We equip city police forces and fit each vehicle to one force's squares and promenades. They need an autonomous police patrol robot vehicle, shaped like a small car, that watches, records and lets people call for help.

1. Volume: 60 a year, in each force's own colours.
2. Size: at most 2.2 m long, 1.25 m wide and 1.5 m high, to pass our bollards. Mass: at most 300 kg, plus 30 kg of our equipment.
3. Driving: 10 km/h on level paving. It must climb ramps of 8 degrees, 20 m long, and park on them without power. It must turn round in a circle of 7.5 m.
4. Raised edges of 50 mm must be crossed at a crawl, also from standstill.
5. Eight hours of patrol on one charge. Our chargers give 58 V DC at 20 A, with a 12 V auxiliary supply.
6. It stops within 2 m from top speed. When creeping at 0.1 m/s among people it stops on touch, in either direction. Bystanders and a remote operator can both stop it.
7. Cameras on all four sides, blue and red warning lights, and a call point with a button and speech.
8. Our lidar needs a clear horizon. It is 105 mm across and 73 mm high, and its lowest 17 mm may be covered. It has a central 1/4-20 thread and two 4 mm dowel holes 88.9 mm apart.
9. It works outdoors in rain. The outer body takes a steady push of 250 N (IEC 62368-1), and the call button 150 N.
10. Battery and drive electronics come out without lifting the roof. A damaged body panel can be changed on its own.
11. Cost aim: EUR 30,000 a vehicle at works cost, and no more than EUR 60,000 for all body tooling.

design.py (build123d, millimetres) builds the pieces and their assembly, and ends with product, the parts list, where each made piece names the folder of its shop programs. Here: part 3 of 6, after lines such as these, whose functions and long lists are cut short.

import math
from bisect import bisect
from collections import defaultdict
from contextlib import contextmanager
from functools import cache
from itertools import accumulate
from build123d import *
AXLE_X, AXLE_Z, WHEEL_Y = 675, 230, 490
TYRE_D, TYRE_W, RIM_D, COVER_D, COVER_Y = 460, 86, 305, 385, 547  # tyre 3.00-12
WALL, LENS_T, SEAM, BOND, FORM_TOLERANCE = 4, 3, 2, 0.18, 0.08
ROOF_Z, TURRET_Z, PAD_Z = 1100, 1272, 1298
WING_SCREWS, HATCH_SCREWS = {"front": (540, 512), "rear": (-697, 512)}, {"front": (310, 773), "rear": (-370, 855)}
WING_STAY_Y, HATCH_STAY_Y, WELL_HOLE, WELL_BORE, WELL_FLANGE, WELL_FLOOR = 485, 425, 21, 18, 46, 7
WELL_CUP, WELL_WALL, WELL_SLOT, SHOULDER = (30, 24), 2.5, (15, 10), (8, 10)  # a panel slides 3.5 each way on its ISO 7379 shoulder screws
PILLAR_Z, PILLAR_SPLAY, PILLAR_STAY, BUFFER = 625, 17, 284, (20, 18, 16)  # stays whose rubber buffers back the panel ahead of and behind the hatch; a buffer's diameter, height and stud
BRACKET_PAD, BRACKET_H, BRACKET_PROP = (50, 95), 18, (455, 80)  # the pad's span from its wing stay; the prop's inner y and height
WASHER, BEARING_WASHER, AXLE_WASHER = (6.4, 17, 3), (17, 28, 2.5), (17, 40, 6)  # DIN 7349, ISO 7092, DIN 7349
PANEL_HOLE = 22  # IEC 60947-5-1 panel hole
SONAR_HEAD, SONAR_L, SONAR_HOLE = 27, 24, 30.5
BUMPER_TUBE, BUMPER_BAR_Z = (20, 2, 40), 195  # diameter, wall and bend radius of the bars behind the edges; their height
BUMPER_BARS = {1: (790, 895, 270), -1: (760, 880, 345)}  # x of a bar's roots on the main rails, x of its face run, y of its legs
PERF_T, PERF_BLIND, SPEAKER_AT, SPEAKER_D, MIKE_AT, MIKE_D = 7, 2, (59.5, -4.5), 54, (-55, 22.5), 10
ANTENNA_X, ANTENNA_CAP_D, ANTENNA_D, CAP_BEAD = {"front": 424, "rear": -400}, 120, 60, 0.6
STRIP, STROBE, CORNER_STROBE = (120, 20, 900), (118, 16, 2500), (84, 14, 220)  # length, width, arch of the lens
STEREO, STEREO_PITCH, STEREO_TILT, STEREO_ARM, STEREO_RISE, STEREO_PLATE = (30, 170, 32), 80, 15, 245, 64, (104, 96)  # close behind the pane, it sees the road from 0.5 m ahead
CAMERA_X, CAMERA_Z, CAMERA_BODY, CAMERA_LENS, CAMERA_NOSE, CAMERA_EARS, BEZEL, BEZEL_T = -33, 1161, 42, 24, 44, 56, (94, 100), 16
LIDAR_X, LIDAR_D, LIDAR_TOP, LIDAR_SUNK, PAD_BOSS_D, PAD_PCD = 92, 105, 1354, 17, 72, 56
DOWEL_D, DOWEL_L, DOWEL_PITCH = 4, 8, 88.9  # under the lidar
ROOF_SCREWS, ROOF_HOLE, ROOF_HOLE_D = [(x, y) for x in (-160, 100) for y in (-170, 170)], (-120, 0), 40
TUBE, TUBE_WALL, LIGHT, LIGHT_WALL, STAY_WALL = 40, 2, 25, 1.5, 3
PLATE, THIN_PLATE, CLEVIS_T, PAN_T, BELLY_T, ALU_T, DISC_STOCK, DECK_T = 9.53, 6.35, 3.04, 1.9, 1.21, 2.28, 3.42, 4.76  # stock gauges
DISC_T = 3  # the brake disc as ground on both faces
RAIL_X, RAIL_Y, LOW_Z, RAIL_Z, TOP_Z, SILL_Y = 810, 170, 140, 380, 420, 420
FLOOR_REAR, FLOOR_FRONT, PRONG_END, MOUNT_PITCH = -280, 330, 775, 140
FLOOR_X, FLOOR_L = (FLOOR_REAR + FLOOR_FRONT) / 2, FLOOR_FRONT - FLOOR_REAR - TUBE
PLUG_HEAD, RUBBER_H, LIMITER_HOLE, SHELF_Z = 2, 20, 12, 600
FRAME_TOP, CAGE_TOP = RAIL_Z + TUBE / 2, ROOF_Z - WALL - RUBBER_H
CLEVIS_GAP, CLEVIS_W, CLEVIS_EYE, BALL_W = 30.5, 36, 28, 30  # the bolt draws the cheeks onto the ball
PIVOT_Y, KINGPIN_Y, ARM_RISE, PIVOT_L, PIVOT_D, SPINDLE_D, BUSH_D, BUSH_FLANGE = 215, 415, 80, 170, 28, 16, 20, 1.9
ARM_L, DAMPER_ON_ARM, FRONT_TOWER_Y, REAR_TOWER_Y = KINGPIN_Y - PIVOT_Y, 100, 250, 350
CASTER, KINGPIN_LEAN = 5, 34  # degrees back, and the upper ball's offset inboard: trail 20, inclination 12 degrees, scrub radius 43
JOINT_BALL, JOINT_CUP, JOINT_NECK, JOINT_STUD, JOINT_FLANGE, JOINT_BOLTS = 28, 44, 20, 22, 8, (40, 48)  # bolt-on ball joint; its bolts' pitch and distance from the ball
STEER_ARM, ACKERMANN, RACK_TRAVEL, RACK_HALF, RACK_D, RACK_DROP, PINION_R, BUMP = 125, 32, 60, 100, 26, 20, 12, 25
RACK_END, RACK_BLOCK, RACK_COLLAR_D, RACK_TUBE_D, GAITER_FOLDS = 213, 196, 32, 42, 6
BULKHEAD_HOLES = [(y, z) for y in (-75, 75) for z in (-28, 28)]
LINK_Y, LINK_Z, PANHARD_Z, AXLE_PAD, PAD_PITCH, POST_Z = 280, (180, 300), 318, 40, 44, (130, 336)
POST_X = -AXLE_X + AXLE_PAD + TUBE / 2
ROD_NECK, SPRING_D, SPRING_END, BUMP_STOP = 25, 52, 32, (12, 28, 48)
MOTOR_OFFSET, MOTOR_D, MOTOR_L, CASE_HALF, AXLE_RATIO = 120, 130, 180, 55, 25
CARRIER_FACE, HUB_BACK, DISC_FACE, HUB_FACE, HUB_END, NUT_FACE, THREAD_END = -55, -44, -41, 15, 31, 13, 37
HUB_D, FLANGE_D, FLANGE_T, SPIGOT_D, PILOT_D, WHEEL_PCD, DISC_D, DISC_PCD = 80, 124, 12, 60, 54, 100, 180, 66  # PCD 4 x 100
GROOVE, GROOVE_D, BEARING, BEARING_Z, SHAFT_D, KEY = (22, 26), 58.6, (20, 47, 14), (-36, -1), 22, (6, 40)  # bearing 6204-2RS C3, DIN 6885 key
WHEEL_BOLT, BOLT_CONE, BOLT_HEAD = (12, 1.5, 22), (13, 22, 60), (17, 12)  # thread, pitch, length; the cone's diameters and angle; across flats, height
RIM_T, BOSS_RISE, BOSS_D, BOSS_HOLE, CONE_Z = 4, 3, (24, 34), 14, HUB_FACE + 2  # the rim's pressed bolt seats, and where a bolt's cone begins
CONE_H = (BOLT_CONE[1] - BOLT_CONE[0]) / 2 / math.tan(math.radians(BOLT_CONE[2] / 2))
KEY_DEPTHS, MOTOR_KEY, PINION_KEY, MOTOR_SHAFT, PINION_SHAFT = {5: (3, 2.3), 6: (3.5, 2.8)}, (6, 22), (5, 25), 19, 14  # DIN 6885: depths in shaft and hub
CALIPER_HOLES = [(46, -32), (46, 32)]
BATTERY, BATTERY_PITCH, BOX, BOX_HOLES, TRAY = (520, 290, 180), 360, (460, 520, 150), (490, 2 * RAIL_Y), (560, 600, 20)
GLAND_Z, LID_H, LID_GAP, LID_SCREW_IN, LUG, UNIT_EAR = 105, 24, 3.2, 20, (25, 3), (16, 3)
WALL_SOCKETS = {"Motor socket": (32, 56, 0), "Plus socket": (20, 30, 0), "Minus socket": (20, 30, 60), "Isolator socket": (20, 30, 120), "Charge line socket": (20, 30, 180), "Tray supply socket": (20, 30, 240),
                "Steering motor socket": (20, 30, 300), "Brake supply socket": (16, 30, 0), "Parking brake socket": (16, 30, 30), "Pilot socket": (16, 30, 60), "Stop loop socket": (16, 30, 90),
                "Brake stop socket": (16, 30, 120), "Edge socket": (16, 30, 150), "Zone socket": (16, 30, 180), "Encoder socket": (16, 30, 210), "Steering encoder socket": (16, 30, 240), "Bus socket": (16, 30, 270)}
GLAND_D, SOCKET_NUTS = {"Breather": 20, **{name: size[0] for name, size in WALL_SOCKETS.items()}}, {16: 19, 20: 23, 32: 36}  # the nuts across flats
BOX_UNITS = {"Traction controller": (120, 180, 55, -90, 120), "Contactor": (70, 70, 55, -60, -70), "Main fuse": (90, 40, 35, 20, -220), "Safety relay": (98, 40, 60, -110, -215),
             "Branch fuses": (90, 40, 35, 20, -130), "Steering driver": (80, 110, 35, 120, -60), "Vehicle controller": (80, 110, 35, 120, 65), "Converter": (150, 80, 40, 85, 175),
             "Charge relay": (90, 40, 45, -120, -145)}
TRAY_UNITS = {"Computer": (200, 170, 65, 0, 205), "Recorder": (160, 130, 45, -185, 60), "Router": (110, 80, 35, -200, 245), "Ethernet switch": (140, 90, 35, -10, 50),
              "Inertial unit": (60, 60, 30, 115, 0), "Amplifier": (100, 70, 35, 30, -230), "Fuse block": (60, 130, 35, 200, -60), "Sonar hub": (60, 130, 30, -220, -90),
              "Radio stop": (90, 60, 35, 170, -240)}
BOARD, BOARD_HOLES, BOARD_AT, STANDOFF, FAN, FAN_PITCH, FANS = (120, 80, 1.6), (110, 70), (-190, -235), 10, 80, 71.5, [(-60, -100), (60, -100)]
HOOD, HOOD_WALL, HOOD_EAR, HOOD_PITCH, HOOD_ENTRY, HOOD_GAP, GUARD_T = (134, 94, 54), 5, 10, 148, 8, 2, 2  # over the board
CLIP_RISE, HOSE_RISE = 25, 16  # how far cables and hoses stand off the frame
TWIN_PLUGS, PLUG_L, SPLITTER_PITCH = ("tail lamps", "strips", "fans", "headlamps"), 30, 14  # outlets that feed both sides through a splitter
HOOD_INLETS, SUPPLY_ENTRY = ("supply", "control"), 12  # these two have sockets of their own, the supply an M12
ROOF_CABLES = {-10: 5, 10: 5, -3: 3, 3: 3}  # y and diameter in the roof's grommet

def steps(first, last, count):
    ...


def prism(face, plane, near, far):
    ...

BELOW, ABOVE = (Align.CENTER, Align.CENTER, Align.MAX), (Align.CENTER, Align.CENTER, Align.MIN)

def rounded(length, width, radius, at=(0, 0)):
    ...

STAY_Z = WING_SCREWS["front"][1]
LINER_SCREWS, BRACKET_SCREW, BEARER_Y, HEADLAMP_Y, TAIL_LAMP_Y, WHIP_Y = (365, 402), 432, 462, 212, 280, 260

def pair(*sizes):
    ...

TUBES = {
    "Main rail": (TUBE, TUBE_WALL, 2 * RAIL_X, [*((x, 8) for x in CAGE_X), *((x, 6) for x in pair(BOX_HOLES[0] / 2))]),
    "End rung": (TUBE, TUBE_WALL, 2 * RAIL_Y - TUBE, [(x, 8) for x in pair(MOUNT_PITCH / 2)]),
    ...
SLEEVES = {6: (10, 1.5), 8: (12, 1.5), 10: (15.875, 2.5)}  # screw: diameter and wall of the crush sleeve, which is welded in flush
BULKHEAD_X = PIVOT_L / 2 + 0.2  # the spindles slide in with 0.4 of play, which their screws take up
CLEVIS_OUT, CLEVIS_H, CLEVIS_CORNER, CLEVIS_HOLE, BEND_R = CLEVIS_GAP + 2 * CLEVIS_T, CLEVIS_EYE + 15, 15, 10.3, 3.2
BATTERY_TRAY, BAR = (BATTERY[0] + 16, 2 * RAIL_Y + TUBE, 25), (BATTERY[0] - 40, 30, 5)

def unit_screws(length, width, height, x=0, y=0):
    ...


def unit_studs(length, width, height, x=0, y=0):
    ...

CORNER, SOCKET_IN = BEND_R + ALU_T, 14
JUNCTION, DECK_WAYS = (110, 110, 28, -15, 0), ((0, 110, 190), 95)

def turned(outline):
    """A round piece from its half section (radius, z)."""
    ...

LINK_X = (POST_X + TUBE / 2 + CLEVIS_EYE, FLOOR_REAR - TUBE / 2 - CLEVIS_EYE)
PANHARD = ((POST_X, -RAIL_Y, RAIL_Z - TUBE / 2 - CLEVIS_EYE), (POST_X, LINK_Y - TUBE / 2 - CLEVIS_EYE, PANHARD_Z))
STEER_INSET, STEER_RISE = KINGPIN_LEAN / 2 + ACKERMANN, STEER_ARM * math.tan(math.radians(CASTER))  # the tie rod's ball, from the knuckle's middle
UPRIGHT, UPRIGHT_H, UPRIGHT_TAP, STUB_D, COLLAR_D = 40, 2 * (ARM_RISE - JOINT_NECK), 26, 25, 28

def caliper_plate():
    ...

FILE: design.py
def make_caliper_bracket():
    return caliper_plate()


def damper_eyes(end, side):
    """Upper and lower eye."""
    if end > 0:
        return Vector(AXLE_X, side * FRONT_TOWER_Y, FRAME_TOP - CLEVIS_EYE), Vector(AXLE_X, side * (PIVOT_Y + DAMPER_ON_ARM), AXLE_Z - ARM_RISE + PLATE / 2 + CLEVIS_EYE)
    return Vector(POST_X, side * REAR_TOWER_Y, FRAME_TOP - CLEVIS_EYE), Vector(POST_X, side * (LINK_Y + TUBE / 2 + CLEVIS_EYE), POST_Z[0] + CLEVIS_W / 2 + 4)


DAMPER_L = {end: math.dist(*damper_eyes(end, 1)) for end in (1, -1)}
# Sprung weight on a wheel: 455 N in front, through a lever of 0.53, on 61 N/mm; 360 N behind on 14 N/mm. Both springs still press at full rebound.
# The bump stops, of 315 N/mm, meet after half the travel and take 6 J in front and 19 J behind before the pistons bottom.
STROKE, SPRING_WIRE, SPRING_COILS, SPRING_SAG = {1: 12.5, -1: BUMP}, {1: 8, -1: 6}, {1: 8, -1: 9.5}, {1: 14, -1: 27}


def spring(end):
    with BuildPart() as part:
        Cylinder(SPRING_D / 2, DAMPER_L[end] - 2 * SPRING_END, align=ABOVE)
        Hole(SPRING_D / 2 - SPRING_WIRE[end])
    return part.part


def make_front_spring():
    return spring(1)


def make_rear_spring():
    return spring(-1)


def make_lamp_board():
    with BuildPart() as part:
        with BuildSketch():
            Rectangle(*BOARD[:2])
            with GridLocations(*BOARD_HOLES, 2, 2):
                Circle(1.6, mode=Mode.SUBTRACT)
        extrude(amount=BOARD[2])
    return part.part


# ================================================================ bought running gear
def make_tyre():
    r, w, bead = TYRE_D / 2, TYRE_W / 2, RIM_D / 2
    with BuildPart() as part:
        with BuildSketch(Plane.XZ) as sketch:
            with BuildLine():
                Polyline((r - 6, -w), (bead + 26, -w), (bead + 14, -30), (bead, -30), (bead, 30), (bead + 14, 30), (bead + 26, w), (r - 6, w))
                ThreePointArc((r - 6, w), (r, 0), (r - 6, -w))
            make_face()
            chamfer(sketch.vertices().group_by(Axis.X)[-1], 11)
            Polygon((bead, -23), (bead + 18, -23), (bead + 30, 7 - w), (r - 22, 7 - w), (r - 12, -24), (r - 12, 24), (r - 22, w - 7), (bead + 30, w - 7), (bead + 18, 23), (bead, 23), align=None, mode=Mode.SUBTRACT)
            with Locations([(r, z) for z in pair(13)]):
                Rectangle(10, 4, mode=Mode.SUBTRACT)
        revolve(axis=Axis.Z)
        for k in (-1, 1):
            with Locations((0, 0, k * 33)), PolarLocations(r - 2, 54, 1.7 * k):
                Box(14, 3.5, 30, rotation=(k * 12, -k * 24, 0), mode=Mode.SUBTRACT)
    return part.part


def make_rim():
    r, t = RIM_D / 2, 2.5
    with BuildPart() as part:
        add(turned([(SPIGOT_D / 2 + 0.1, HUB_FACE), (r - t, HUB_FACE), (r - t, -30 - t), (r + 13, -30 - t), (r + 13, -30), (r, -30), (r, 30), (r + 13, 30), (r + 13, 30 + t), (r - t, 30 + t), (r - t, HUB_FACE + RIM_T), (SPIGOT_D / 2 + 0.1, HUB_FACE + RIM_T)]))
        with PolarLocations(WHEEL_PCD / 2, 4, 45):  # each seat stands clear of the hub, and springs under its bolt
            with Locations((0, 0, HUB_FACE + RIM_T)):
                Cone(BOSS_D[1] / 2, BOSS_D[0] / 2, BOSS_RISE, align=ABOVE)
            with Locations((0, 0, HUB_FACE)):
                Cone(BOSS_D[1] / 2 - 2, BOSS_D[0] / 2 - 2, BOSS_RISE - 1, align=ABOVE, mode=Mode.SUBTRACT)
            with Locations((0, 0, CONE_Z)):
                Cone(BOLT_CONE[0] / 2, BOLT_CONE[1] / 2, CONE_H, align=ABOVE, mode=Mode.SUBTRACT)
            Hole(BOSS_HOLE / 2)
        with PolarLocations(108, 8, 22.5):
            Hole(22)
        with Locations(Plane((r - 1, 0, 26), z_dir=(-1, 0, 0.3))):  # valve
            Cylinder(3, 30, align=ABOVE)
    return part.part


def make_wheel_bolt():
    """Its cone begins at Z = 0. At 90 N m each clamps 25 kN, and the four carry 750 N m by friction; a wheel takes 160."""
    (d, _, length), (small, large, _) = WHEEL_BOLT, BOLT_CONE
    with BuildPart() as part:
        add(turned([(0, -length), (d / 2 - 1, -length), (d / 2, 1 - length), (d / 2, 0), (small / 2, 0), (large / 2, CONE_H), (large / 2, CONE_H + 1), (0, CONE_H + 1)]))
        with BuildSketch(Plane.XY.offset(CONE_H + 1)):
            RegularPolygon(BOLT_HEAD[0] / 2, 6, major_radius=False)
        extrude(amount=BOLT_HEAD[1])
    return part.part


# ISO 12240-4 rod ends: bore, ball, head diameter, head width, length, width over the spacers
ROD_END = (10, 19, 28, 10.5, 48, BALL_W)
TIE_ROD_END = (ROD_END[0], 21, 30, 9.5, *ROD_END[4:])  # the high-angle type, with the same shank and bolt


def eye(size):
    """A head for a ball: its pin lies along Y, and its shank points up Z."""
    bore, ball, head, width, length, _ = size
    with BuildPart(mode=Mode.PRIVATE) as part:
        Cylinder(head / 2, width, rotation=(90, 0, 0))
        Cylinder(min(bore, width - 0.5) / 2, head / 2 + 4, align=ABOVE)
        with Locations((0, 0, head / 2 + 3)):
            Cylinder(bore / 2, length - head / 2 - 3, align=ABOVE)
        Sphere(ball / 2 + 0.02, rotation=(90, 0, 0), mode=Mode.SUBTRACT)
    return part.part

def ball(size):
    with BuildPart() as part:
        with BuildSketch(Plane.XZ):
            Circle(size[1] / 2)
            Rectangle(1.3 * size[0], size[5])
            for k in (-1, 1):  # the spacers flare to their seats, and have a lead-in
                Polygon(*[(r * size[0], k * z * size[5]) for r, z in ((0, 0.3), (0.65, 0.3), (0.9, 0.42), (0.9, 0.47), (0.8, 0.5), (0, 0.5))][::k], align=None)
            with Locations((size[0] / 2, 0)):
                Rectangle(50, 50, align=(Align.MIN, Align.CENTER), mode=Mode.INTERSECT)
        revolve(axis=Axis.Z)
    return part.part


def make_rod_end():
    return eye(ROD_END)


def make_rod_end_ball():
    return ball(ROD_END)


def make_tie_rod_end():
    return eye(TIE_ROD_END)


def make_tie_rod_end_ball():
    return ball(TIE_ROD_END)


JOINT_SEAT = PLATE / 2 + ARM_RISE * (1 - math.cos(math.radians(CASTER)))


def make_ball_joint():
    """A forged cup, closed behind its ball and open along Z; its flange reaches back along -Y onto the wishbone."""
    pitch, back = JOINT_BOLTS
    with BuildPart() as part:  # without its rubber boot
        with BuildSketch(Plane.XY.offset(-JOINT_SEAT)):
            Polygon((JOINT_CUP / 2 - 2, 0), (2 - JOINT_CUP / 2, 0), (-pitch / 2 - 11, -back), (pitch / 2 + 11, -back), align=None)
            with Locations((0, -back)):
                SlotCenterToCenter(pitch, 24)
                with GridLocations(pitch, 0, 2, 1):
                    Circle(CLEVIS_HOLE / 2, mode=Mode.SUBTRACT)
        extrude(amount=-JOINT_FLANGE)
        add(turned([(0, -19), (JOINT_CUP / 2 - 4, -19), (JOINT_CUP / 2, -15), (JOINT_CUP / 2, 3), (JOINT_CUP / 2 - 5, 7), (0, 7)]))
        Sphere(JOINT_BALL / 2 + 0.02, mode=Mode.SUBTRACT)
    return part.part


def make_ball_joint_ball():
    """The ball stud: its hexagon is drawn down on the knuckle, so that the thread isn't bent."""
    with BuildPart() as part:
        Sphere(JOINT_BALL / 2)
        Cylinder(9, JOINT_NECK, align=ABOVE)
        Cylinder(8, JOINT_NECK + JOINT_STUD, align=ABOVE)
        with BuildSketch(Plane.XY.offset(JOINT_NECK)):
            RegularPolygon(12, 6, major_radius=False)
        extrude(amount=-7)
    return part.part


PISTON_Z, SEAT_T, DAMPER_EYE = 80, 4, (*ROD_END[:3], 14, SPRING_END - 2, BALL_W)
ROD_SHOULDER, SEAT_SKIRT, COIL_SPIGOT = 30, (36, 4), 6  # the skirt's diameter and depth; height of the spigots that centre the coil


def spigot_r(end):
    return SPRING_D / 2 - SPRING_WIRE[end] - 0.4


def damper_body(end):
    """From the upper eye towards the lower; its end lands on the bump stop."""
    low, high = PISTON_Z - 5 - STROKE[end], PISTON_Z + 5 + STROKE[end]
    with BuildPart() as part:
        add(eye(DAMPER_EYE))
        add(turned([(0, 17), (9, 17), (12, SPRING_END - 4), (SPRING_D / 2, SPRING_END - 4), (SPRING_D / 2, SPRING_END), (spigot_r(end), SPRING_END), (spigot_r(end), SPRING_END + COIL_SPIGOT),
                    (16, SPRING_END + COIL_SPIGOT + 2), (16, high + 16), (6.03, high + 16), (6.03, high), (12.53, high), (12.53, low), (0, low)]))
    return part.part


def damper_rod(end):
    piston = DAMPER_L[end] - PISTON_Z
    with BuildPart() as part:
        add(eye(DAMPER_EYE))
        add(turned([(0, 17), (9, 17), (ROD_SHOULDER / 2, SPRING_END - SEAT_T - SEAT_SKIRT[1]), (ROD_SHOULDER / 2, SPRING_END - SEAT_T), (6, SPRING_END - SEAT_T), (6, piston - 5), (12.5, piston - 5), (12.5, piston + 5), (0, piston + 5)]))
    return part.part


def make_front_damper_body():
    return damper_body(1)


def make_front_damper_rod():
    return damper_rod(1)


def make_rear_damper_body():
    return damper_body(-1)


def make_rear_damper_rod():
    return damper_rod(-1)


def spring_seat(end):
    """Slid over the rod with the spring drawn back, then let down: its skirt locks round the rod's shoulder, and its spigot centres the coil."""
    (skirt, depth), recess, cup, top = SEAT_SKIRT, ROD_SHOULDER / 2 + 0.1, BUMP_STOP[1] / 2 + 0.5, SEAT_T + COIL_SPIGOT
    with BuildPart() as part:
        add(turned([(0, 0), (recess, 0), (recess, 0.5 - depth), (recess + 0.5, -depth), (skirt / 2, -depth), (skirt / 2, 0), (SPRING_D / 2, 0), (SPRING_D / 2, SEAT_T),
                    (spigot_r(end), SEAT_T), (spigot_r(end), top - 1), (spigot_r(end) - 1, top), (cup, top), (cup, SEAT_T), (0, SEAT_T)]))
        with BuildSketch(), Locations((SPRING_D / 2, 0)):
            SlotCenterToCenter(SPRING_D, BUMP_STOP[0] + 0.2)
        extrude(amount=top, both=True, mode=Mode.SUBTRACT)
    return part.part


def make_front_spring_seat():
    return spring_seat(1)


def make_rear_spring_seat():
    return spring_seat(-1)


def make_bump_stop():
    return ring(*BUMP_STOP)


def make_pivot_bush():
    return turned([(SPINDLE_D / 2 + 0.04, BUSH_FLANGE), (13, BUSH_FLANGE), (13, 0), (BUSH_D / 2 + 0.015, 0), (BUSH_D / 2 + 0.015, -19.5), (BUSH_D / 2 - 0.4, -20), (SPINDLE_D / 2 + 0.04, -20)])  # the bore as sized by the pressing mandrel


# The electric axle lies along Z, which points left; X is forward.
AXLE_END, MOTOR_PITCH, MOTOR_FLANGE, BRAKE_PCD, BRAKE_L, ENCODER_PITCH = WHEEL_Y + CARRIER_FACE, 112, 10, 90, 44, 48


def make_axle_case():
    with BuildPart() as part:
        for grow, half, mode in ((0, CASE_HALF, Mode.ADD), (-6, CASE_HALF - 16, Mode.SUBTRACT)):
            with BuildSketch():
                Circle(80 + grow)
                with Locations((-MOTOR_OFFSET / 2, 0)):
                    SlotCenterToCenter(MOTOR_OFFSET, 2 * (56 + grow))
            if not grow:
                Cylinder(25, 2 * AXLE_END)
            extrude(amount=half, both=True, mode=mode)
        with BuildSketch(Plane((-MOTOR_OFFSET, 0, CASE_HALF))):
            RectangleRounded(MOTOR_D + 4, MOTOR_D + 4, 10)
        extrude(amount=-16)
        for k in (-1, 1):
            with Locations((AXLE_PAD / 2, 0, k * LINK_Y)):
                Box(AXLE_PAD, PAD_PITCH + 26, TUBE)
            with Locations((0, 0, k * (AXLE_END - 18))):
                Cylinder(32, 36)
            add(caliper_plate().moved(Pos(0, 0, k * (AXLE_END - PLATE / 2) - PLATE / 2)))
            with Locations((0, 0, k * AXLE_END)):
                Cylinder(26, 2 * 22, mode=Mode.SUBTRACT)
            with Locations([Plane.YZ.offset(AXLE_PAD).shift_origin((AXLE_PAD, y, k * LINK_Y)) for y in pair(PAD_PITCH / 2)]):
                Hole(5, 24)
        Hole(14)
        with Locations((-MOTOR_OFFSET, 0, CASE_HALF)):
            Hole(15.03, 2 * CASE_HALF - 6)
            with GridLocations(MOTOR_PITCH, MOTOR_PITCH, 2, 2):
                Hole(4, 18)
    return part.part


def make_differential():
    return turned([(12.53, -38.9), (38, -38.9), (38, -12), (72, -12), (72, 12), (38, 12), (38, 38.9), (12.53, 38.9)])  # without teeth, bevels and the gearbox's middle shaft


def parallel_key(size, shaft_d):
    """As it lies in the +X side of its shaft."""
    with BuildPart(mode=Mode.PRIVATE) as part:
        with BuildSketch(Plane.YZ.offset(shaft_d / 2 - KEY_DEPTHS[size[0]][0])):
            SlotOverall(size[1], size[0], rotation=90)
        extrude(amount=size[0])
    return part.part


def keyed_shaft(outline, size, shaft_d, *heights):
    with BuildPart() as part:
        add(turned(outline))
        add([parallel_key(size, shaft_d).moved(Pos(0, 0, z)) for z in heights], mode=Mode.SUBTRACT)
    return part.part


def keyed_hub(outline, size, shaft_d, low, high):
    with BuildPart() as part:
        add(turned(outline))
        with Locations((0, 0, low)):
            Box(shaft_d / 2 + KEY_DEPTHS[size[0]][1], size[0], high - low, align=(Align.MIN, Align.CENTER, Align.MIN), mode=Mode.SUBTRACT)
    return part.part


def make_input_gear():
    rim, bore, floor = MOTOR_OFFSET - 72.5, MOTOR_SHAFT / 2, CASE_HALF - 32
    return keyed_hub([(0, 6.1 - CASE_HALF), (15, 6.1 - CASE_HALF), (15, -12), (rim, -12), (rim, 12), (15, 12), (15, CASE_HALF - 0.1), (bore, CASE_HALF - 0.1), (bore, floor), (0, floor)], MOTOR_KEY, MOTOR_SHAFT, floor, CASE_HALF)


KEY_Z, MOTOR_KEY_Z, PINION_KEY_Z = (HUB_BACK + NUT_FACE - 3) / 2, (-16, MOTOR_L + 13), 19


def make_half_shaft():
    with BuildPart() as part:
        add(turned([(0, 2 - WHEEL_Y), (12.5, 2 - WHEEL_Y), (12.5, CARRIER_FACE), (16, CARRIER_FACE), (16, HUB_BACK), (SHAFT_D / 2 - 0.01, HUB_BACK), (SHAFT_D / 2 - 0.01, NUT_FACE - 5), (SHAFT_D / 2 - 1, NUT_FACE - 4), (8, NUT_FACE - 4), (8, THREAD_END), (0, THREAD_END)]))
        add(make_key().moved(Pos(0, 0, KEY_Z)), mode=Mode.SUBTRACT)
    return part.part


def ring(bore, outside, width):
    return turned([(bore / 2, 0), (outside / 2, 0), (outside / 2, width), (bore / 2, width)])


def socket(size=16):
    """A keyed socket with its plug pushed home, centred on Z = 0."""
    with BuildPart(mode=Mode.PRIVATE) as part:
        Box(size, size, 20)
        chamfer(part.edges().filter_by(Axis.Z).group_by(Axis.X)[-1], size / 4)
    return part.part


MOTOR_SOCKET, BRAKE_SOCKET, ENCODER_SOCKET = (Rot(0, 0, angle) * Pos(0, -radius, z) * Rot(90, 0, 0) for angle, radius, z in ((45, MOTOR_D / 2, 70), (0, 54, 28), (0, 19, 14)))


def make_motor_stator():
    with BuildPart() as part:
        with BuildSketch():
            RectangleRounded(MOTOR_D + 4, MOTOR_D + 4, 10)
            with GridLocations(MOTOR_PITCH, MOTOR_PITCH, 2, 2):
                Circle(4.5, mode=Mode.SUBTRACT)
        extrude(amount=MOTOR_FLANGE)
        Cylinder(MOTOR_D / 2, MOTOR_L, align=ABOVE)
        with Locations((0, 0, MOTOR_L / 2)):
            Cylinder(36, MOTOR_L - 40, mode=Mode.SUBTRACT)
        Hole(9.53)
        with Locations((0, 0, MOTOR_L)), PolarLocations(BRAKE_PCD / 2, 3):
            Hole(3, 14)
        with Locations(MOTOR_SOCKET):
            add(socket(26))
    return part.part


def make_motor_rotor():
    end, r = MOTOR_L + BRAKE_L, MOTOR_SHAFT / 2
    return keyed_shaft([(0, -30), (r, -30), (r, 20.1), (35, 20.1), (35, MOTOR_L - 20.1), (r, MOTOR_L - 20.1), (r, end - 2), (4, end - 2), (4, end + 14), (0, end + 14)], MOTOR_KEY, MOTOR_SHAFT, *MOTOR_KEY_Z)


def make_parking_brake_disc():
    r = MOTOR_SHAFT / 2
    return keyed_hub([(r, 2), (15.5, 2), (15.5, 6), (38, 6), (38, 14), (15.5, 14), (15.5, 24), (r, 24)], MOTOR_KEY, MOTOR_SHAFT, 0, BRAKE_L)


def make_parking_brake():
    """Coil housing, pressure plate and end plate, with the room for the friction disc."""
    with BuildPart() as part:
        add(turned([(16, 0), (54, 0), (54, BRAKE_L), (16, BRAKE_L), (16, 14.2), (39, 14.2), (39, 5.8), (16, 5.8)]))
        with PolarLocations(BRAKE_PCD / 2, 3):
            Hole(3.3)
        with Locations((0, 0, BRAKE_L)), GridLocations(ENCODER_PITCH, 0, 2, 1):
            Hole(2, 10)
        with Locations(BRAKE_SOCKET):
            add(socket())
    return part.part


def make_encoder():
    with BuildPart() as part:
        with BuildSketch():
            SlotCenterToCenter(ENCODER_PITCH, 14)
            with GridLocations(ENCODER_PITCH, 0, 2, 1):
                Circle(2.25, mode=Mode.SUBTRACT)
        extrude(amount=3)
        Cylinder(19, 24, align=ABOVE)
        Cylinder(4.1, 32, mode=Mode.SUBTRACT)
        with Locations(ENCODER_SOCKET):
            add(socket(12))
    return part.part


# The rack unit is drawn about the rack's middle, as it lies in the vehicle.
RACK_X = AXLE_X - math.hypot(STEER_ARM, STEER_RISE)
PINION_X, TOWER, TOWER_PITCH, RACK_FEET, WORM_H = -RACK_D / 2 - PINION_R, 45, 84, AXLE_X - RACK_X - BULKHEAD_X - THIN_PLATE, 56


def make_rack_housing():
    with BuildPart() as part:
        Cylinder(RACK_TUBE_D / 2, 2 * RACK_HALF, rotation=(90, 0, 0))
        with Locations([(RACK_FEET / 2, y, 0) for y, _ in BULKHEAD_HOLES[::2]]):
            Box(RACK_FEET, 26, 78)
        with Locations((PINION_X, 0, TOWER)):
            Cylinder(22, TOWER + 24, align=BELOW)
            Box(50, TOWER_PITCH + 16, 12, align=BELOW)
            Hole(PINION_R - 0.07, TOWER + 16)
            with GridLocations(0, TOWER_PITCH, 1, 2):
                Hole(3, 12)
        Cylinder(RACK_D / 2 + 0.03, 300, rotation=(90, 0, 0), mode=Mode.SUBTRACT)
        with Locations([Plane.YZ.offset(RACK_FEET).shift_origin((RACK_FEET, y, z)) for y, z in BULKHEAD_HOLES]):
            Hole(4, 18)
    return part.part


RACK_FLAT = RACK_DROP - BALL_W / 2


def make_rack_bar():
    """Its collars, inside the gaiters, are the stops."""
    stop = RACK_HALF + RACK_TRAVEL
    with BuildPart() as part:
        Cylinder(RACK_D / 2, 2 * stop, rotation=(90, 0, 0))
        with GridLocations(0, stop + RACK_BLOCK, 1, 2):
            Cylinder(RACK_COLLAR_D / 2, RACK_BLOCK - stop, rotation=(90, 0, 0))
        with Locations([(0, y, RACK_FLAT) for y in pair((RACK_BLOCK + RACK_END + 14) / 2)]):
            Box(30, RACK_END + 14 - RACK_BLOCK, 20, align=BELOW)
        with GridLocations(0, 2 * RACK_END, 1, 2):
            Hole(5)
    return part.part


def make_rack_gaiter():
    """Along the rack from its middle: a cuff on the housing, the folds, and a cuff on the bar's collar."""
    cuff, wall, end = 10, 1.5, RACK_BLOCK - 2
    folds = [(RACK_COLLAR_D / 2 + (13.5 if k % 2 else 2), z) for k, z in enumerate(steps(RACK_HALF + 1, end - cuff, 2 * GAITER_FOLDS))]
    inside = [(RACK_TUBE_D / 2, RACK_HALF - cuff), (RACK_TUBE_D / 2, RACK_HALF + 1), *folds[1:-1], (RACK_COLLAR_D / 2, end - cuff), (RACK_COLLAR_D / 2, end)]
    return turned([*inside, *((r + wall, z) for r, z in inside[::-1])])


def make_rack_pinion():
    r = PINION_SHAFT / 2
    return keyed_shaft([(0, -15.9), (PINION_R - 0.1, -15.9), (PINION_R - 0.1, TOWER), (r, TOWER), (r, TOWER + 36), (0, TOWER + 36)], PINION_KEY, PINION_SHAFT, TOWER + PINION_KEY_Z)


STEERING_SOCKET = Pos(-110, -26, WORM_H / 2 + 34)


def make_steering_motor():
    with BuildPart() as part:
        Box(50, TOWER_PITCH + 16, 8, align=ABOVE)
        Cylinder(34, WORM_H, align=ABOVE)
        with Locations(Plane((0, -26, WORM_H / 2 + 4), z_dir=(-1, 0, 0))), Locations((0, 0, 12)):
            Cylinder(15, 30, align=ABOVE)
            with Locations((0, 0, 28)):
                Cylinder(30, 110, align=ABOVE)
        with Locations(STEERING_SOCKET):
            add(socket())
        with Locations((0, 0, WORM_H / 2)):
            Cylinder(22, WORM_H - 24, mode=Mode.SUBTRACT)
        Hole(11.03)
        with GridLocations(0, TOWER_PITCH, 1, 2):
            Hole(3.3)
        with Locations((0, 0, WORM_H)), GridLocations(0, ENCODER_PITCH, 1, 2):
            Hole(2, 10)
    return part.part


def make_steering_worm_wheel():
    r = PINION_SHAFT / 2
    return keyed_hub([(r, 0), (11, 0), (11, 12.1), (21, 12.1), (21, WORM_H - 12.1), (11, WORM_H - 12.1), (11, WORM_H - 1), (4, WORM_H - 1), (4, WORM_H + 14), (0, WORM_H + 14), (0, 38), (r, 38)], PINION_KEY, PINION_SHAFT, 0, 38)


CALIPER_EAR, HOSE_UNION = 10, Pos(90, 0, CARRIER_FACE - PLATE - 18) * Rot(180, 0, 0)


def make_caliper():
    back = CARRIER_FACE - PLATE
    with BuildPart() as part:
        with BuildSketch(Plane((87, 0, back - 18))):
            RectangleRounded(48, 70, 14)
        extrude(amount=DISC_FACE + 20 - back + 18)
        with BuildSketch(Plane.XY.offset(back)):
            with Locations((56, 0)):
                RectangleRounded(40, 86, 10)
            with Locations(CALIPER_HOLES):
                Circle(4.25, mode=Mode.SUBTRACT)
        extrude(amount=-CALIPER_EAR)
        with Locations((0, 0, DISC_FACE - DISC_T / 2)):
            Cylinder(DISC_D / 2 + 3, DISC_T + 1, mode=Mode.SUBTRACT)
        with Locations(HOSE_UNION):
            Cylinder(6, 20)
    return part.part


def make_brake_actuator():
    """Its foot on X = 0, reaching back from the front bulkhead."""
    with BuildPart() as part:
        Box(22, 176, 80, align=(Align.MAX, Align.CENTER, Align.CENTER))
        with Locations((-48, -35, 0)):
            Cylinder(32, 110, rotation=(90, 0, 0))
        with Locations((-42, 55, 0)):
            Box(44, 72, 44)
        with Locations((-46, 55, 22)):
            Cylinder(20, 45, align=ABOVE)
        with Locations([Plane.YZ.shift_origin((0, y, z)) for y, z in BULKHEAD_HOLES]):
            Hole(4, 18)
    return part.part


POLES = [Pos(-BATTERY[0] / 2, y, 130) * Rot(0, -90, 0) for y in (-120, -40)]


def make_battery():
    with BuildPart() as part:
        Box(*BATTERY, align=ABOVE)
        fillet(part.edges().filter_by(Axis.Z), 8)
        Box(BAR[0], 2 * RAIL_Y + BAR[1], 3, align=ABOVE)
        with GridLocations(BATTERY_PITCH, 2 * RAIL_Y, 2, 2):
            Hole(4.5)
        for pole, size in zip(POLES, (30, 26)):
            with Locations(pole):
                add(socket(size))
    return part.part


# ================================================================ bought sensors, lamps and electrics
def led_strip(size):
    """Six lenses in a sealed bar, whose face follows the panel."""
    length, width, arch_r = size
    pitch = (length - width) / 5
    with BuildPart() as part:
        with BuildSketch(Plane.XY.offset(-13)):
            SlotOverall(length, width)
        extrude(amount=14)
        with Locations((0, 0, 0.5 - arch_r)):
            Cylinder(arch_r, 2 * width, rotation=(90, 0, 0), mode=Mode.INTERSECT)
        with Locations([(x, 0, 0.5 - x * x / (2 * arch_r)) for x in steps(-2.5 * pitch, 2.5 * pitch, 5)]):
            Cone(width * 0.2, width * 0.48, 5, mode=Mode.SUBTRACT)
            Cone(width * 0.18, width * 0.1, 2.5, align=BELOW)
    return part.part


PANEL_HEADS = {"Call button": 28, "Stop button": 30, "Isolator": 44, "Charge socket": 40}


def panel_part(head, proud, length, face=None, barrel=PANEL_HOLE):
    """A round unit for a panel hole: its head on Z = 0, its barrel below."""
    r = barrel / 2
    return turned([(0, -length), (r, -length), (r, 0), (head / 2, 0), (head / 2, proud - 1), (head / 2 - 1, proud), *(face or [(0, proud)])])


def make_ultrasonic_sensor():
    return panel_part(SONAR_HEAD, 2.5, SONAR_L, [(9, 2.5), (8.5, 1.5), (8, 2.5), (0, 2.5)], PANEL_HOLE - 0.2)


def make_call_button():
    return panel_part(PANEL_HEADS["Call button"], 3, 34, [(10, 3), (10, 2), (9.5, 2), (9.5, 3.6), (0, 3.6)])


def make_stop_button():
    return panel_part(PANEL_HEADS["Stop button"], 6, 44, [(9, 6), (9, 12), (20, 12), (20, 18), (16, 22), (0, 22)])


def make_isolator():
    with BuildPart() as part:
        add(panel_part(PANEL_HEADS["Isolator"], 8, 44))
        with Locations((0, 0, 8)):
            Box(38, 9, 14, align=ABOVE)
    return part.part


def make_charge_socket():
    return panel_part(PANEL_HEADS["Charge socket"], 12, 44)


def make_camera():
    with BuildPart() as part:
        Box(CAMERA_BODY, CAMERA_BODY, 50, align=BELOW)
        with Locations((0, CAMERA_BODY / 2 - 2.5, -25)):
            Box(CAMERA_EARS + 12, 5, 16)
        with Locations([Plane.XZ.shift_origin((x, 0, -25)) for x in pair(CAMERA_EARS / 2)]):
            Hole(2.25)
        Cylinder(CAMERA_LENS / 2, CAMERA_NOSE, align=ABOVE)
    return part.part


def make_camera_dome():
    with BuildPart() as part:
        with Locations((0, 0, -7)):
            Sphere(13)
        split(bisect_by=Plane.XY)
    return part.part


def make_intercom():
    with BuildPart() as part:
        add(prism(rounded(30, 54, 4), Plane.XY, -26, -2))
        with Locations((0, 0, -2)):
            Hole(9, 3)
            with GridLocations(9, 30, 3, 2):
                Hole(3, 1.5)
    return part.part


LIDAR_FOOT, LIDAR_CAP = PAD_Z - LIDAR_SUNK, 13


def make_lidar_base():
    with BuildPart() as part:  # 1/4-20 UNC and two dowel holes
        add(turned([(0, 9), (3.175, 9), (3.175, 0), (LIDAR_D / 2, 0), (LIDAR_D / 2, LIDAR_SUNK), (0, LIDAR_SUNK)]))
        with GridLocations(0, DOWEL_PITCH, 1, 2):
            Cylinder(DOWEL_D / 2 + 0.1, DOWEL_L + 0.4, mode=Mode.SUBTRACT)
    return part.part


def make_lidar_window():
    with BuildPart() as part:
        Cylinder(LIDAR_D / 2 - 0.5, LIDAR_TOP - LIDAR_CAP - PAD_Z, align=ABOVE)
    return part.part


def make_lidar_cap():
    with BuildPart() as part:
        Cylinder(LIDAR_D / 2, LIDAR_CAP, align=ABOVE)
        chamfer(part.edges().sort_by(Axis.Z)[-1], 1.5)
    return part.part


LAMP_STEM = {"Headlamp": (28, 60), "Tail lamp": (96, 14)}  # height of the lamp's axis, reach of its lens


def stem_lamp(name):
    height, reach = LAMP_STEM[name]
    with BuildPart() as part:
        Cylinder(9, height, align=ABOVE)
        with Locations(Plane.YZ.offset(-24).shift_origin((-24, 0, height))):
            Cone(14, 22, reach + 24, align=ABOVE)
        Cylinder(3, 2 * 14, mode=Mode.SUBTRACT)
    return part.part


def make_whip_antenna():
    with BuildPart() as part:
        add(turned([(0, 14), (3, 14), (3, 0), (12, 0), (12, 24), (6, 32), (4, 130), (0, 130)]))
    return part.part


def make_stereo_camera():
    """Its back on Z = 0; it looks along Z."""
    depth, width, height = STEREO
    with BuildPart() as part:
        Box(width, height, depth, align=ABOVE)
        with Locations([(x, 0, depth) for x in pair(60)]):
            Cylinder(10, 8)
        with GridLocations(STEREO_PITCH, 0, 2, 1):
            Cylinder(3, 2 * 14, mode=Mode.SUBTRACT)
    return part.part


def make_fan():
    with BuildPart() as part:
        with BuildSketch():
            RectangleRounded(FAN, FAN, 4)
            Circle(FAN / 2 - 2, mode=Mode.SUBTRACT)
            Circle(16)
            with PolarLocations(27, 7):
                Rectangle(28, 8, rotation=20)
            with Locations([(k, k) for k in pair(FAN_PITCH / 2)]):
                Circle(2.2, mode=Mode.SUBTRACT)
        extrude(amount=25)
    return part.part


def make_fan_guard():
    with BuildPart() as part:
        with BuildSketch():
            RectangleRounded(FAN, FAN, 4)
            for radius in (38, 30, 22):
                Circle(radius, mode=Mode.SUBTRACT)
                Circle(radius - 6)
            with PolarLocations(0, 2, 0, 180):
                Rectangle(FAN - 2, 3)
            with GridLocations(FAN_PITCH, FAN_PITCH, 2, 2):
                Circle(2.2, mode=Mode.SUBTRACT)
        extrude(amount=GUARD_T)
    return part.part


UNITS = {**BOX_UNITS, **TRAY_UNITS, "Turret hub": JUNCTION}
PORTS = {"Traction controller": (1, 9), "Contactor": (2, 2), "Main fuse": (2, 1), "Branch fuses": (4, 1), "Safety relay": (6, 2), "Steering driver": (1, 6), "Vehicle controller": (2, 4), "Converter": (6, 1), "Computer": (2, 5), "Recorder": (2, 1), "Router": (4, 1),
         "Ethernet switch": (5, 1), "Inertial unit": (3, 1), "Amplifier": (3, 1), "Fuse block": (2, 5), "Sonar hub": (2, 6), "Turret hub": (4, 4), "Charge relay": (5, 1), "Radio stop": (3, 1)}


def ports(name):
    """Where the sockets stand on a unit's top."""
    (length, width, height, *_), (i, j) = UNITS[name], PORTS[name]
    return [(length * ((a + 0.5) / i - 0.5), width * ((b + 0.5) / j - 0.5), height) for a in range(i) for b in range(j)]


def unit(name):
    length, width, height, *_ = UNITS[name]
    with BuildPart() as part:
        Box(length, width, height, align=ABOVE)
        chamfer(part.edges().filter_by(Axis.Z), 3)
        if length >= 100:  # cooling ribs
            with Locations((0, 0, 12)), GridLocations(10, width, length // 10 - 3, 2):
                Box(5, 10, height, align=ABOVE, mode=Mode.SUBTRACT)
        with Locations(ports(name)):
            add(socket())
        if name in BOX_UNITS:
            with Locations(unit_studs(length, width, height)):
                Box(UNIT_EAR[0], 24, UNIT_EAR[1], align=ABOVE)
                Hole(2.25)
        else:
            with Locations(unit_screws(length, width, height)):
                Cylinder(2, 2 * 10, mode=Mode.SUBTRACT)
    return part.part


def grommet(hole, wall, bore):
    """Its flange lies under Z = 0, and the wall above."""
    r = hole / 2
    return turned([(bore / 2, -2), (r + 2, -2), (r + 2, 0), (r, 0), (r, wall), (r + 0.7, wall), (r - 1, wall + 3), (bore / 2, wall + 3)])  # where the bore is wider than its cable, a membrane closes it


def make_lid_gasket():
    """Foam 4.8 thick, from the lid's inside at Z = 0; the box's walls squeeze it by a third."""
    with BuildPart() as part:
        Box(BOX[0] + 2, BOX[1] + 2, 4.8, align=ABOVE)
        Box(BOX[0] - 18, BOX[1] - 18, 20, mode=Mode.SUBTRACT)
    return part.part


def make_hood_gasket():
    with BuildPart() as part:
        with BuildSketch(Plane.XY.offset(HOOD_GAP)):
            RectangleRounded(*HOOD[:2], 7)
            RectangleRounded(HOOD[0] - 2 * HOOD_WALL, HOOD[1] - 2 * HOOD_WALL, 2, mode=Mode.SUBTRACT)
        extrude(amount=-3)
    return part.part


def cable_clip(d, rise):
    """A strap round a cable that runs along X, on a stand-off foot."""
    with BuildPart() as part:
        Box(16, 16, 3, align=ABOVE)
        Box(6, 6, rise, align=ABOVE)
        with Locations(Plane.YZ.shift_origin((0, 0, rise))):
            Cylinder(d / 2 + 2, 6)
            Hole(d / 2)
    return part.part


# ================================================================ fasteners
HEADS = {3: (5.5, 2.5), 4: (7, 3), 6: (10, 5), 6.35: (9.5, 4.76), 8: (13, 6), 10: (16, 8), 16: (24, 14)}  # ISO 4762: head, key
NUTS = {4: (7, 3.2, 5), 6: (10, 5.2, 7), 8: (13, 6.8, 9.2), 10: (16, 8.4, 11.4), 16: (24, 14.8, 19.6)}  # across flats, height, height over the insert


def cap_screw(d, length):
    with BuildPart() as part:
        add(turned([(0, -length), (d / 2 - 0.5, -length), (d / 2, 0.5 - length), (d / 2, 0), (HEADS[d][0] / 2, 0), (HEADS[d][0] / 2, d), (0, d)]))
        with BuildSketch(Plane.XY.offset(d)):
            RegularPolygon(HEADS[d][1] / 2, 6, major_radius=False)
        extrude(amount=-0.55 * d, mode=Mode.SUBTRACT)
    return part.part


def nut(d, flats, height, over=0):
    with BuildPart() as part:
        with BuildSketch():
            RegularPolygon(flats / 2, 6, major_radius=False)
        extrude(amount=height)
        if over:
            Cylinder(0.45 * flats, over, align=ABOVE)
        Hole(d / 2)
    return part.part


def tube_insert(thread, wall=LIGHT_WALL):
    """Its head's outer face at Z = 0, the plug above."""
    with BuildPart() as part:
        add(prism(rounded(LIGHT, LIGHT, 1.5 * wall), Plane.XY, 0, PLUG_HEAD))
        add(prism(rounded(LIGHT - 2 * wall, LIGHT - 2 * wall, wall), Plane.XY, PLUG_HEAD, 20))
        Hole(thread / 2)
    return part.part


def make_bearing_outer_ring():
    return ring(28.7, *BEARING[1:])


def make_bearing_inner_ring():
    return ring(BEARING[0], 28.6, BEARING[2])


def make_axle_bearing():
    return ring(25.04, 52, 15)  # 6205


def make_axle_seal():
    return turned([(12.2, 0), (26.3, 0), (26.3, 6.9), (24.3, 6.9), (24.3, 2), (14.2, 2), (14.2, 5), (12.2, 5)])  # DIN 3760, 25 x 52 x 7


def make_hub_seal():
    lip, r = COLLAR_D / 2 - 0.3, BEARING[1] / 2 + 0.2
    return turned([(lip, 0), (r, 0), (r, 7), (r - 2, 7), (r - 2, 2), (lip + 2, 2), (lip + 2, 5), (lip, 5)])  # DIN 3760, 28 x 47 x 7


def make_grease_cap():
    """Its bead lands on the hub's end, at Z = 0; the rubber is 0.4 larger than the bore."""
    r = BEARING[1] / 2 + 0.2
    return turned([(r - 2, -9), (r - 0.8, -9), (r, -8), (r, 0), (r + 2.5, 0), (r + 2.5, 2), (r, 2), (r, 12), (r - 5, 17), (0, 17), (0, 15), (r - 6, 15), (r - 2, 11)])


def make_key():
    return parallel_key(KEY, SHAFT_D)


def make_motor_key():
    return parallel_key(MOTOR_KEY, MOTOR_SHAFT)


def make_pinion_key():
    return parallel_key(PINION_KEY, PINION_SHAFT)


def make_traction_controller():
    return unit("Traction controller")


def make_contactor():
    return unit("Contactor")


def make_main_fuse():
    return unit("Main fuse")


def make_branch_fuses():
    return unit("Branch fuses")


def make_safety_relay():
    return unit("Safety relay")


def make_steering_driver():
    return unit("Steering driver")


def make_vehicle_controller():
    return unit("Vehicle controller")


def make_converter():
    return unit("Converter")


def make_charge_relay():
    return unit("Charge relay")


def make_computer():
    return unit("Computer")


def make_recorder():
    return unit("Recorder")


def make_router():
    return unit("Router")


def make_ethernet_switch():
    return unit("Ethernet switch")


def make_inertial_unit():
    return unit("Inertial unit")


def make_amplifier():
    return unit("Amplifier")


def make_fuse_block():
    return unit("Fuse block")


def make_sonar_hub():
    return unit("Sonar hub")


def make_radio_stop():
    return unit("Radio stop")


def make_turret_hub():
    return unit("Turret hub")


def make_white_lamp_strip():
    return led_strip(STRIP)


def make_blue_strobe():
    return led_strip(STROBE)


def make_red_strobe():
    return led_strip(STROBE)


def make_corner_strobe():
    return led_strip(CORNER_STROBE)


def make_panel_nut():
    return nut(PANEL_HOLE, 26, 4)


def make_speaker():
    return turned([(0, 8), (10, 8), (24, 0), (SPEAKER_D / 2, 0), (SPEAKER_D / 2, 7), (16, 14), (16, 26), (0, 26)])


def make_microphone():
    return turned([(0, 0), (MIKE_D / 2, 0), (MIKE_D / 2, 12), (0, 12)])


def make_satellite_antenna():
    return turned([(0, 0), (ANTENNA_D / 2, 0), (ANTENNA_D / 2, 12), (ANTENNA_D / 2 - 4, 16), (0, 16)])


def make_lidar_screw():
    return cap_screw(6.35, 15.9)


def make_headlamp():
    return stem_lamp("Headlamp")


def make_tail_lamp():
    return stem_lamp("Tail lamp")


def wall_socket(name):
    """A sealed socket in the control box's wall, with its plug pushed home; the rib on the plug is its key."""
    d, length, key = WALL_SOCKETS[name]
    with BuildPart() as part:
        add(panel_part(d + 5, length, SOCKET_IN, barrel=d))
        with Locations((0, 0, length / 2)), PolarLocations((d + 5) / 2, 1, key):
            Box(3, 3, length - 8)
    return part.part


def make_plus_socket():
    return wall_socket("Plus socket")


def make_minus_socket():
    return wall_socket("Minus socket")


def make_isolator_socket():
    return wall_socket("Isolator socket")


def make_motor_socket():
    return wall_socket("Motor socket")


def make_charge_line_socket():
    return wall_socket("Charge line socket")


def make_tray_supply_socket():
    return wall_socket("Tray supply socket")


def make_steering_motor_socket():
    return wall_socket("Steering motor socket")


def make_brake_supply_socket():
    return wall_socket("Brake supply socket")


def make_parking_brake_socket():
    return wall_socket("Parking brake socket")


def make_pilot_socket():
    return wall_socket("Pilot socket")


def make_stop_loop_socket():
    return wall_socket("Stop loop socket")


def make_brake_stop_socket():
    return wall_socket("Brake stop socket")


def make_edge_socket():
    return wall_socket("Edge socket")


def make_zone_socket():
    return wall_socket("Zone socket")


def make_encoder_socket():
    return wall_socket("Encoder socket")


def make_steering_encoder_socket():
    return wall_socket("Steering encoder socket")


def make_bus_socket():
    return wall_socket("Bus socket")


def make_breather():
    return panel_part(25, 8, SOCKET_IN, barrel=GLAND_D["Breather"])


def make_socket_nut_m16():
    return nut(16, SOCKET_NUTS[16], 3)


def make_socket_nut_m20():
    return nut(20, SOCKET_NUTS[20], 3)


def make_socket_nut_m32():
    return nut(32, SOCKET_NUTS[32], 3)


def hood_entry(d):
    """Put in from under the hood's top, which lies on its flange at Z = 0."""
    return turned([(0, -5), (d / 2 + 2, -5), (d / 2 + 2, 0), (d / 2, 0), (d / 2, HOOD_WALL + 11), (0, HOOD_WALL + 11)])


def make_hood_socket():
    return hood_entry(HOOD_ENTRY)


def make_hood_control_socket():
    return hood_entry(HOOD_ENTRY)


def make_hood_supply_socket():
    return hood_entry(SUPPLY_ENTRY)


def make_hood_nut():
    return nut(HOOD_ENTRY, 11, 3)


def make_hood_supply_nut():
    return nut(SUPPLY_ENTRY, 15, 3)


def hood_plug(outlets, d=HOOD_ENTRY):
    with BuildPart() as part:
        Cylinder(d / 2 + 1.5, PLUG_L, align=ABOVE)
        if outlets > 1:
            with BuildSketch(Plane.XY.offset(PLUG_L)):
                SlotCenterToCenter(SPLITTER_PITCH, 12, rotation=90)
            extrude(amount=-PLUG_L / 2)
        Cylinder(d / 2, 2 * 7, mode=Mode.SUBTRACT)
    return part.part


def make_hood_plug():
    return hood_plug(1)


def make_hood_control_plug():
    return hood_plug(1)


def make_hood_supply_plug():
    return hood_plug(1, SUPPLY_ENTRY)


def make_hood_splitter():
    return hood_plug(2)


def make_roof_grommet():
    """Slit to each of its bores, so that cables go in with their plugs on."""
    with BuildPart() as part:
        add(grommet(ROOF_HOLE_D, WALL, 0))
        for y, d in ROOF_CABLES.items():
            with Locations((0, y)):
                Hole(d / 2)
    return part.part


def make_rubber_mount():
    return ring(SLEEVES[6][0], LIGHT, RUBBER_H)

def make_panel_buffer():
    d, height, stud = BUFFER
    return turned([(0, -stud), (3, -stud), (3, 0), (d / 2, 0), (d / 2, height - 8), (d / 2 - 2, height - 3), (d / 4, height - 1), (0, height)])


def make_rubber_washer():
    return ring(SLEEVES[6][0], 20, 2)


def make_cable_clip_4():
    return cable_clip(4, CLIP_RISE)


def make_cable_clip_5():
    return cable_clip(5, CLIP_RISE)


def make_cable_clip_6():
    return cable_clip(6, CLIP_RISE)


def make_cable_clip_8():
    return cable_clip(8, CLIP_RISE)


def make_cable_clip_10():
    return cable_clip(10, CLIP_RISE)


def make_cable_clip_12():
    return cable_clip(12, CLIP_RISE)


def make_hose_clip():
    return cable_clip(HOSE, HOSE_RISE)


def make_tube_insert_m6():
    return tube_insert(6)


def make_tube_insert_m8():
    return tube_insert(8)


def make_stay_insert_m6():
    return tube_insert(6, STAY_WALL)


def make_washer_m6():
    return ring(*WASHER)


def make_lid_washer():
    return ring(6.4, 16, WASHER[2])


def make_panel_washer():
    return ring(SHOULDER[0] + 0.4, WASHER[1], SHOULDER[1] - WELL_FLOOR)


def make_shoulder_screw():
    d, length = SHOULDER
    with BuildPart() as part:
        add(turned([(0, -length - 11), (2.5, -length - 11), (3, -length - 10.5), (3, -length), (d / 2, -length), (d / 2, 0), (6.5, 0), (6.5, 5.5), (0, 5.5)]))
        with BuildSketch(Plane.XY.offset(5.5)):
            RegularPolygon(2, 6, major_radius=False)
        extrude(amount=-3.3, mode=Mode.SUBTRACT)
    return part.part


def make_bearing_washer():
    return ring(*BEARING_WASHER)


def make_axle_washer():
    return ring(*AXLE_WASHER)


def make_dowel():
    return turned([(0, 0), (DOWEL_D / 2, 0), (DOWEL_D / 2, DOWEL_L), (0, DOWEL_L)])


def make_insert_m6():
    return turned([(3, 0), (3.5, 0), (3.5, -12), (3, -12)])


def make_standoff():
    return ring(3, 4.2, STANDOFF)


def make_stud_m4x12():
    return turned([(0, 0), (2, 0), (2, 12), (0, 12)])


def make_screw_m3x8():
    return cap_screw(3, 8)


def make_screw_m4x10():
    return cap_screw(4, 10)


def make_screw_m4x20():
    return cap_screw(4, 20)


def make_screw_m4x35():
    return cap_screw(4, 35)


def make_screw_m6x12():
    return cap_screw(6, 12)


def make_screw_m6x16():
    return cap_screw(6, 16)


def make_screw_m6x20():
    return cap_screw(6, 20)


def make_screw_m6x35():
    return cap_screw(6, 35)


def make_screw_m6x40():
    return cap_screw(6, 40)


def make_screw_m6x50():
    return cap_screw(6, 50)


def make_screw_m6x55():
    return cap_screw(6, 55)


def make_screw_m6x60():
    return cap_screw(6, 60)


def make_screw_m8x20():
    return cap_screw(8, 20)


def make_screw_m8x25():
    return cap_screw(8, 25)


def make_screw_m8x60():
    return cap_screw(8, 60)


def make_screw_m8x65():
    return cap_screw(8, 65)


def make_screw_m10x25():
    return cap_screw(10, 25)


def make_screw_m10x35():
    return cap_screw(10, 35)


def make_screw_m10x50():
    return cap_screw(10, 50)


def make_screw_m10x55():
    return cap_screw(10, 55)


def make_lock_nut_m4():
    return nut(4, *NUTS[4])


def make_lock_nut_m6():
    return nut(6, *NUTS[6])


def make_lock_nut_m8():
    return nut(8, *NUTS[8])


def make_lock_nut_m10():
    return nut(10, *NUTS[10])


def make_lock_nut_m16():
    return nut(16, *NUTS[16])


def make_thin_nut_m10():
    return nut(10, 16, 5)


# ================================================================ where each copy goes, what holds it, and in which order
X, Y, Z = Vector(1, 0, 0), Vector(0, 1, 0), Vector(0, 0, 1)
places, bodies = defaultdict(list), defaultdict(list, frame=[])
joins, order, joints, loops, springs, bends, cables = ([] for _ in range(7))


def at(point, z_dir=Z, x_dir=None):
    return Plane(Vector(point), x_dir=x_dir or (X if abs(Vector(z_dir).X) < 1e-6 else Y), z_dir=z_dir).location


def way_of(place):
    return place.z_axis.direction


def copy(piece, place, on="frame"):
    places[piece].append(place)
    bodies[on].append(name := f"{piece}-{len(places[piece])}")
    return name


def fit(plan, names, way, travel=60, **joined):
    """One step of the order, along a way or a path of several moves; weld=, glue=, press= or snap= name the copies that the first of these is joined to."""
    plan.append({"put": names, **({} if not plan else {"path": way} if isinstance(way, list) else {"from": way, "travel": travel})})
    joins.extend([names[0], other, kind] for kind, others in joined.items() for other in others)
    return names


def put(plan, piece, place, way=None, travel=60, on="frame", **joined):
    names = fit(plan, [copy(piece, place, on)], way or way_of(place), travel, **joined)
    for x, screw in TUBES[piece][3] if piece in TUBES else ():
        put(plan, f"Crush sleeve M{screw}x{TUBES[piece][0]}", place * Pos(x, 0), travel=42, on=on, weld=names)
    return names


def several(plan, piece, spots, on="frame", sense=1, travel=25, path=None, **joined):
    """Like pieces that go in side by side, along their own axes."""
    names = fit(plan, [copy(piece, spot, on) for spot in spots], path or way_of(spots[0]) * sense, travel)
    joins.extend([name, other, kind] for name in names for kind, others in joined.items() for other in others)
    return names


def screws(plan, size, spots, on="frame", grip=0, path=None):
    """Cap screws; with a grip, each gets a locking nut at its far side, and otherwise threadlocker."""
    thread, length = size.split("x")
    several(plan, f"Screw {size}", spots, on, travel=int(length) + 2, path=path)
    if grip:
        several(plan, f"Lock nut {thread}", [spot * Pos(0, 0, -grip) * FLIP for spot in spots], on, travel=round(int(length) - grip + 2))


def washers(plan, spots, travel=25, path=None, piece="Washer M6"):
    """Lays thick washers, and gives the places of the screws on them."""
    several(plan, piece, spots, travel=travel, path=path)
    return [spot * Pos(0, 0, WASHER[2]) for spot in spots]


def axle_nut(plan, spot, on, washer="Axle washer", size=AXLE_WASHER):
    put(plan, washer, spot, on=on)
    put(plan, "Lock nut M16", spot * Pos(0, 0, size[2]), on=on)


@contextmanager
def aside(plan, name, way=Z, travel=60):
    """A group that is built on the bench, and then put in."""
    yield (group := [])
    plan.append({"group": name, "steps": group})
    fit(plan, [f"@{name}"], way, travel)


def joint(name, kind, on, moves, point, axis, **more):
    joints.append({"name": name, "type": kind, "on": on, "moves": moves, "at": Vector(point), "axis": axis, **more})


def ball_loop(one, other, point):
    loops.append({"between": [one, other], "type": "ball", "at": Vector(point), "axis": Z})


def clevis(plan, eye_at, out, pin, base, on="frame"):
    put(plan, "Clevis", at(Vector(eye_at) - out * CLEVIS_EYE, out, pin.cross(out)), on=on, travel=45, weld=base)


def clevis_bolt(plan, eye_at, pin, on="frame"):
    screws(plan, "M10x50", [at(Vector(eye_at) + pin * CLEVIS_OUT / 2, pin)], on, CLEVIS_OUT)


FLIP, ACROSS, UPRIGHT_TUBE = Rot(180, 0, 0), Rot(0, 0, 90), Rot(0, -90, 0)


def build_frame():
    with aside(order, "frame weldment") as plan:  # MIG fillets; the bulkheads are welded with dummy spindles screwed between them
        rear = put(plan, "Floor crossmember", Pos(FLOOR_REAR, 0, LOW_Z) * ACROSS)
        long = [name for piece, y in (("Battery bearer", RAIL_Y), ("Sill rail", SILL_Y)) for k in (-1, 1) for name in put(plan, piece, Pos(FLOOR_X, k * y, LOW_Z), weld=rear)]
        front = put(plan, "Floor crossmember", Pos(FLOOR_FRONT, 0, LOW_Z) * ACROSS, weld=long)
        prongs = several(plan, "Front rail", [Pos((PRONG_END + FLOOR_FRONT + TUBE / 2) / 2, y, LOW_Z) for y in pair(RAIL_Y)], travel=60, weld=front)
        bulkheads = [name for x in (-BULKHEAD_X - THIN_PLATE, BULKHEAD_X) for name in put(plan, "Bulkhead", at((AXLE_X + x, 0, AXLE_Z), X), Z, weld=prongs)]
        rails, link_posts = [], []
        for k in (-1, 1):
            post = put(plan, "Front post", Pos(FLOOR_FRONT, k * RAIL_Y, (LOW_Z + RAIL_Z) / 2) * UPRIGHT_TUBE, Z, weld=front)
            rails += put(plan, "Main rail", Pos(0, k * RAIL_Y, RAIL_Z), weld=post + bulkheads)
            link_posts += put(plan, "Link post", Pos(FLOOR_REAR, k * LINK_Y, (LOW_Z + TOP_Z) / 2) * UPRIGHT_TUBE, Z, weld=rear)
            for z in LINK_Z:
                clevis(plan, (LINK_X[1], k * LINK_Y, z), -X, Y, link_posts[-1:])
        clevis(plan, PANHARD[0], -Z, X, rails[:1])
        put(plan, "Top crossmember", Pos(FLOOR_REAR, 0, TOP_Z) * ACROSS, weld=rails + link_posts)
        for end, piece, (stay_x, _) in zip((1, -1), ("Top crossmember", "Damper crossmember"), WING_SCREWS.values()):
            put(plan, "End rung", at((end * (RAIL_X - TUBE / 2), 0, RAIL_Z), X), Z, weld=rails)
            root, face, _ = BUMPER_BARS[end]
            legs = Vector(end * (face - root), 0, BUMPER_BAR_Z - RAIL_Z)
            put(plan, f"{'Front' if end > 0 else 'Rear'} bumper bar", at((end * root, 0, RAIL_Z), Y.cross(legs), Y), X * end, 80, weld=rails)
            tower = put(plan, piece, Pos(damper_eyes(end, 1)[0].X, 0, TOP_Z) * ACROSS, weld=rails)
            posts = []
            for k, rail in zip((-1, 1), rails):
                clevis(plan, damper_eyes(end, k)[0], -Z, X, tower)
                posts += put(plan, "Stay post", Pos(stay_x, k * RAIL_Y, (FRAME_TOP + STAY_Z - LIGHT / 2) / 2) * UPRIGHT_TUBE, Z, weld=[rail])
            stay = put(plan, "Wing stay", Pos(stay_x, 0, STAY_Z) * ACROSS, weld=posts)
            for k in (-1, 1):
                put(plan, "Wing bearer", Pos(stay_x + end * (BRACKET_PAD[1] + LIGHT / 2) / 2, k * BEARER_Y, STAY_Z), X * end, weld=stay)
                put(plan, "Stay insert M6", at((stay_x, k * WING_STAY_Y, STAY_Z), Y * -k), Y * k, weld=stay)


RACK_AT = Pos(RACK_X, 0, AXLE_Z - RACK_DROP)
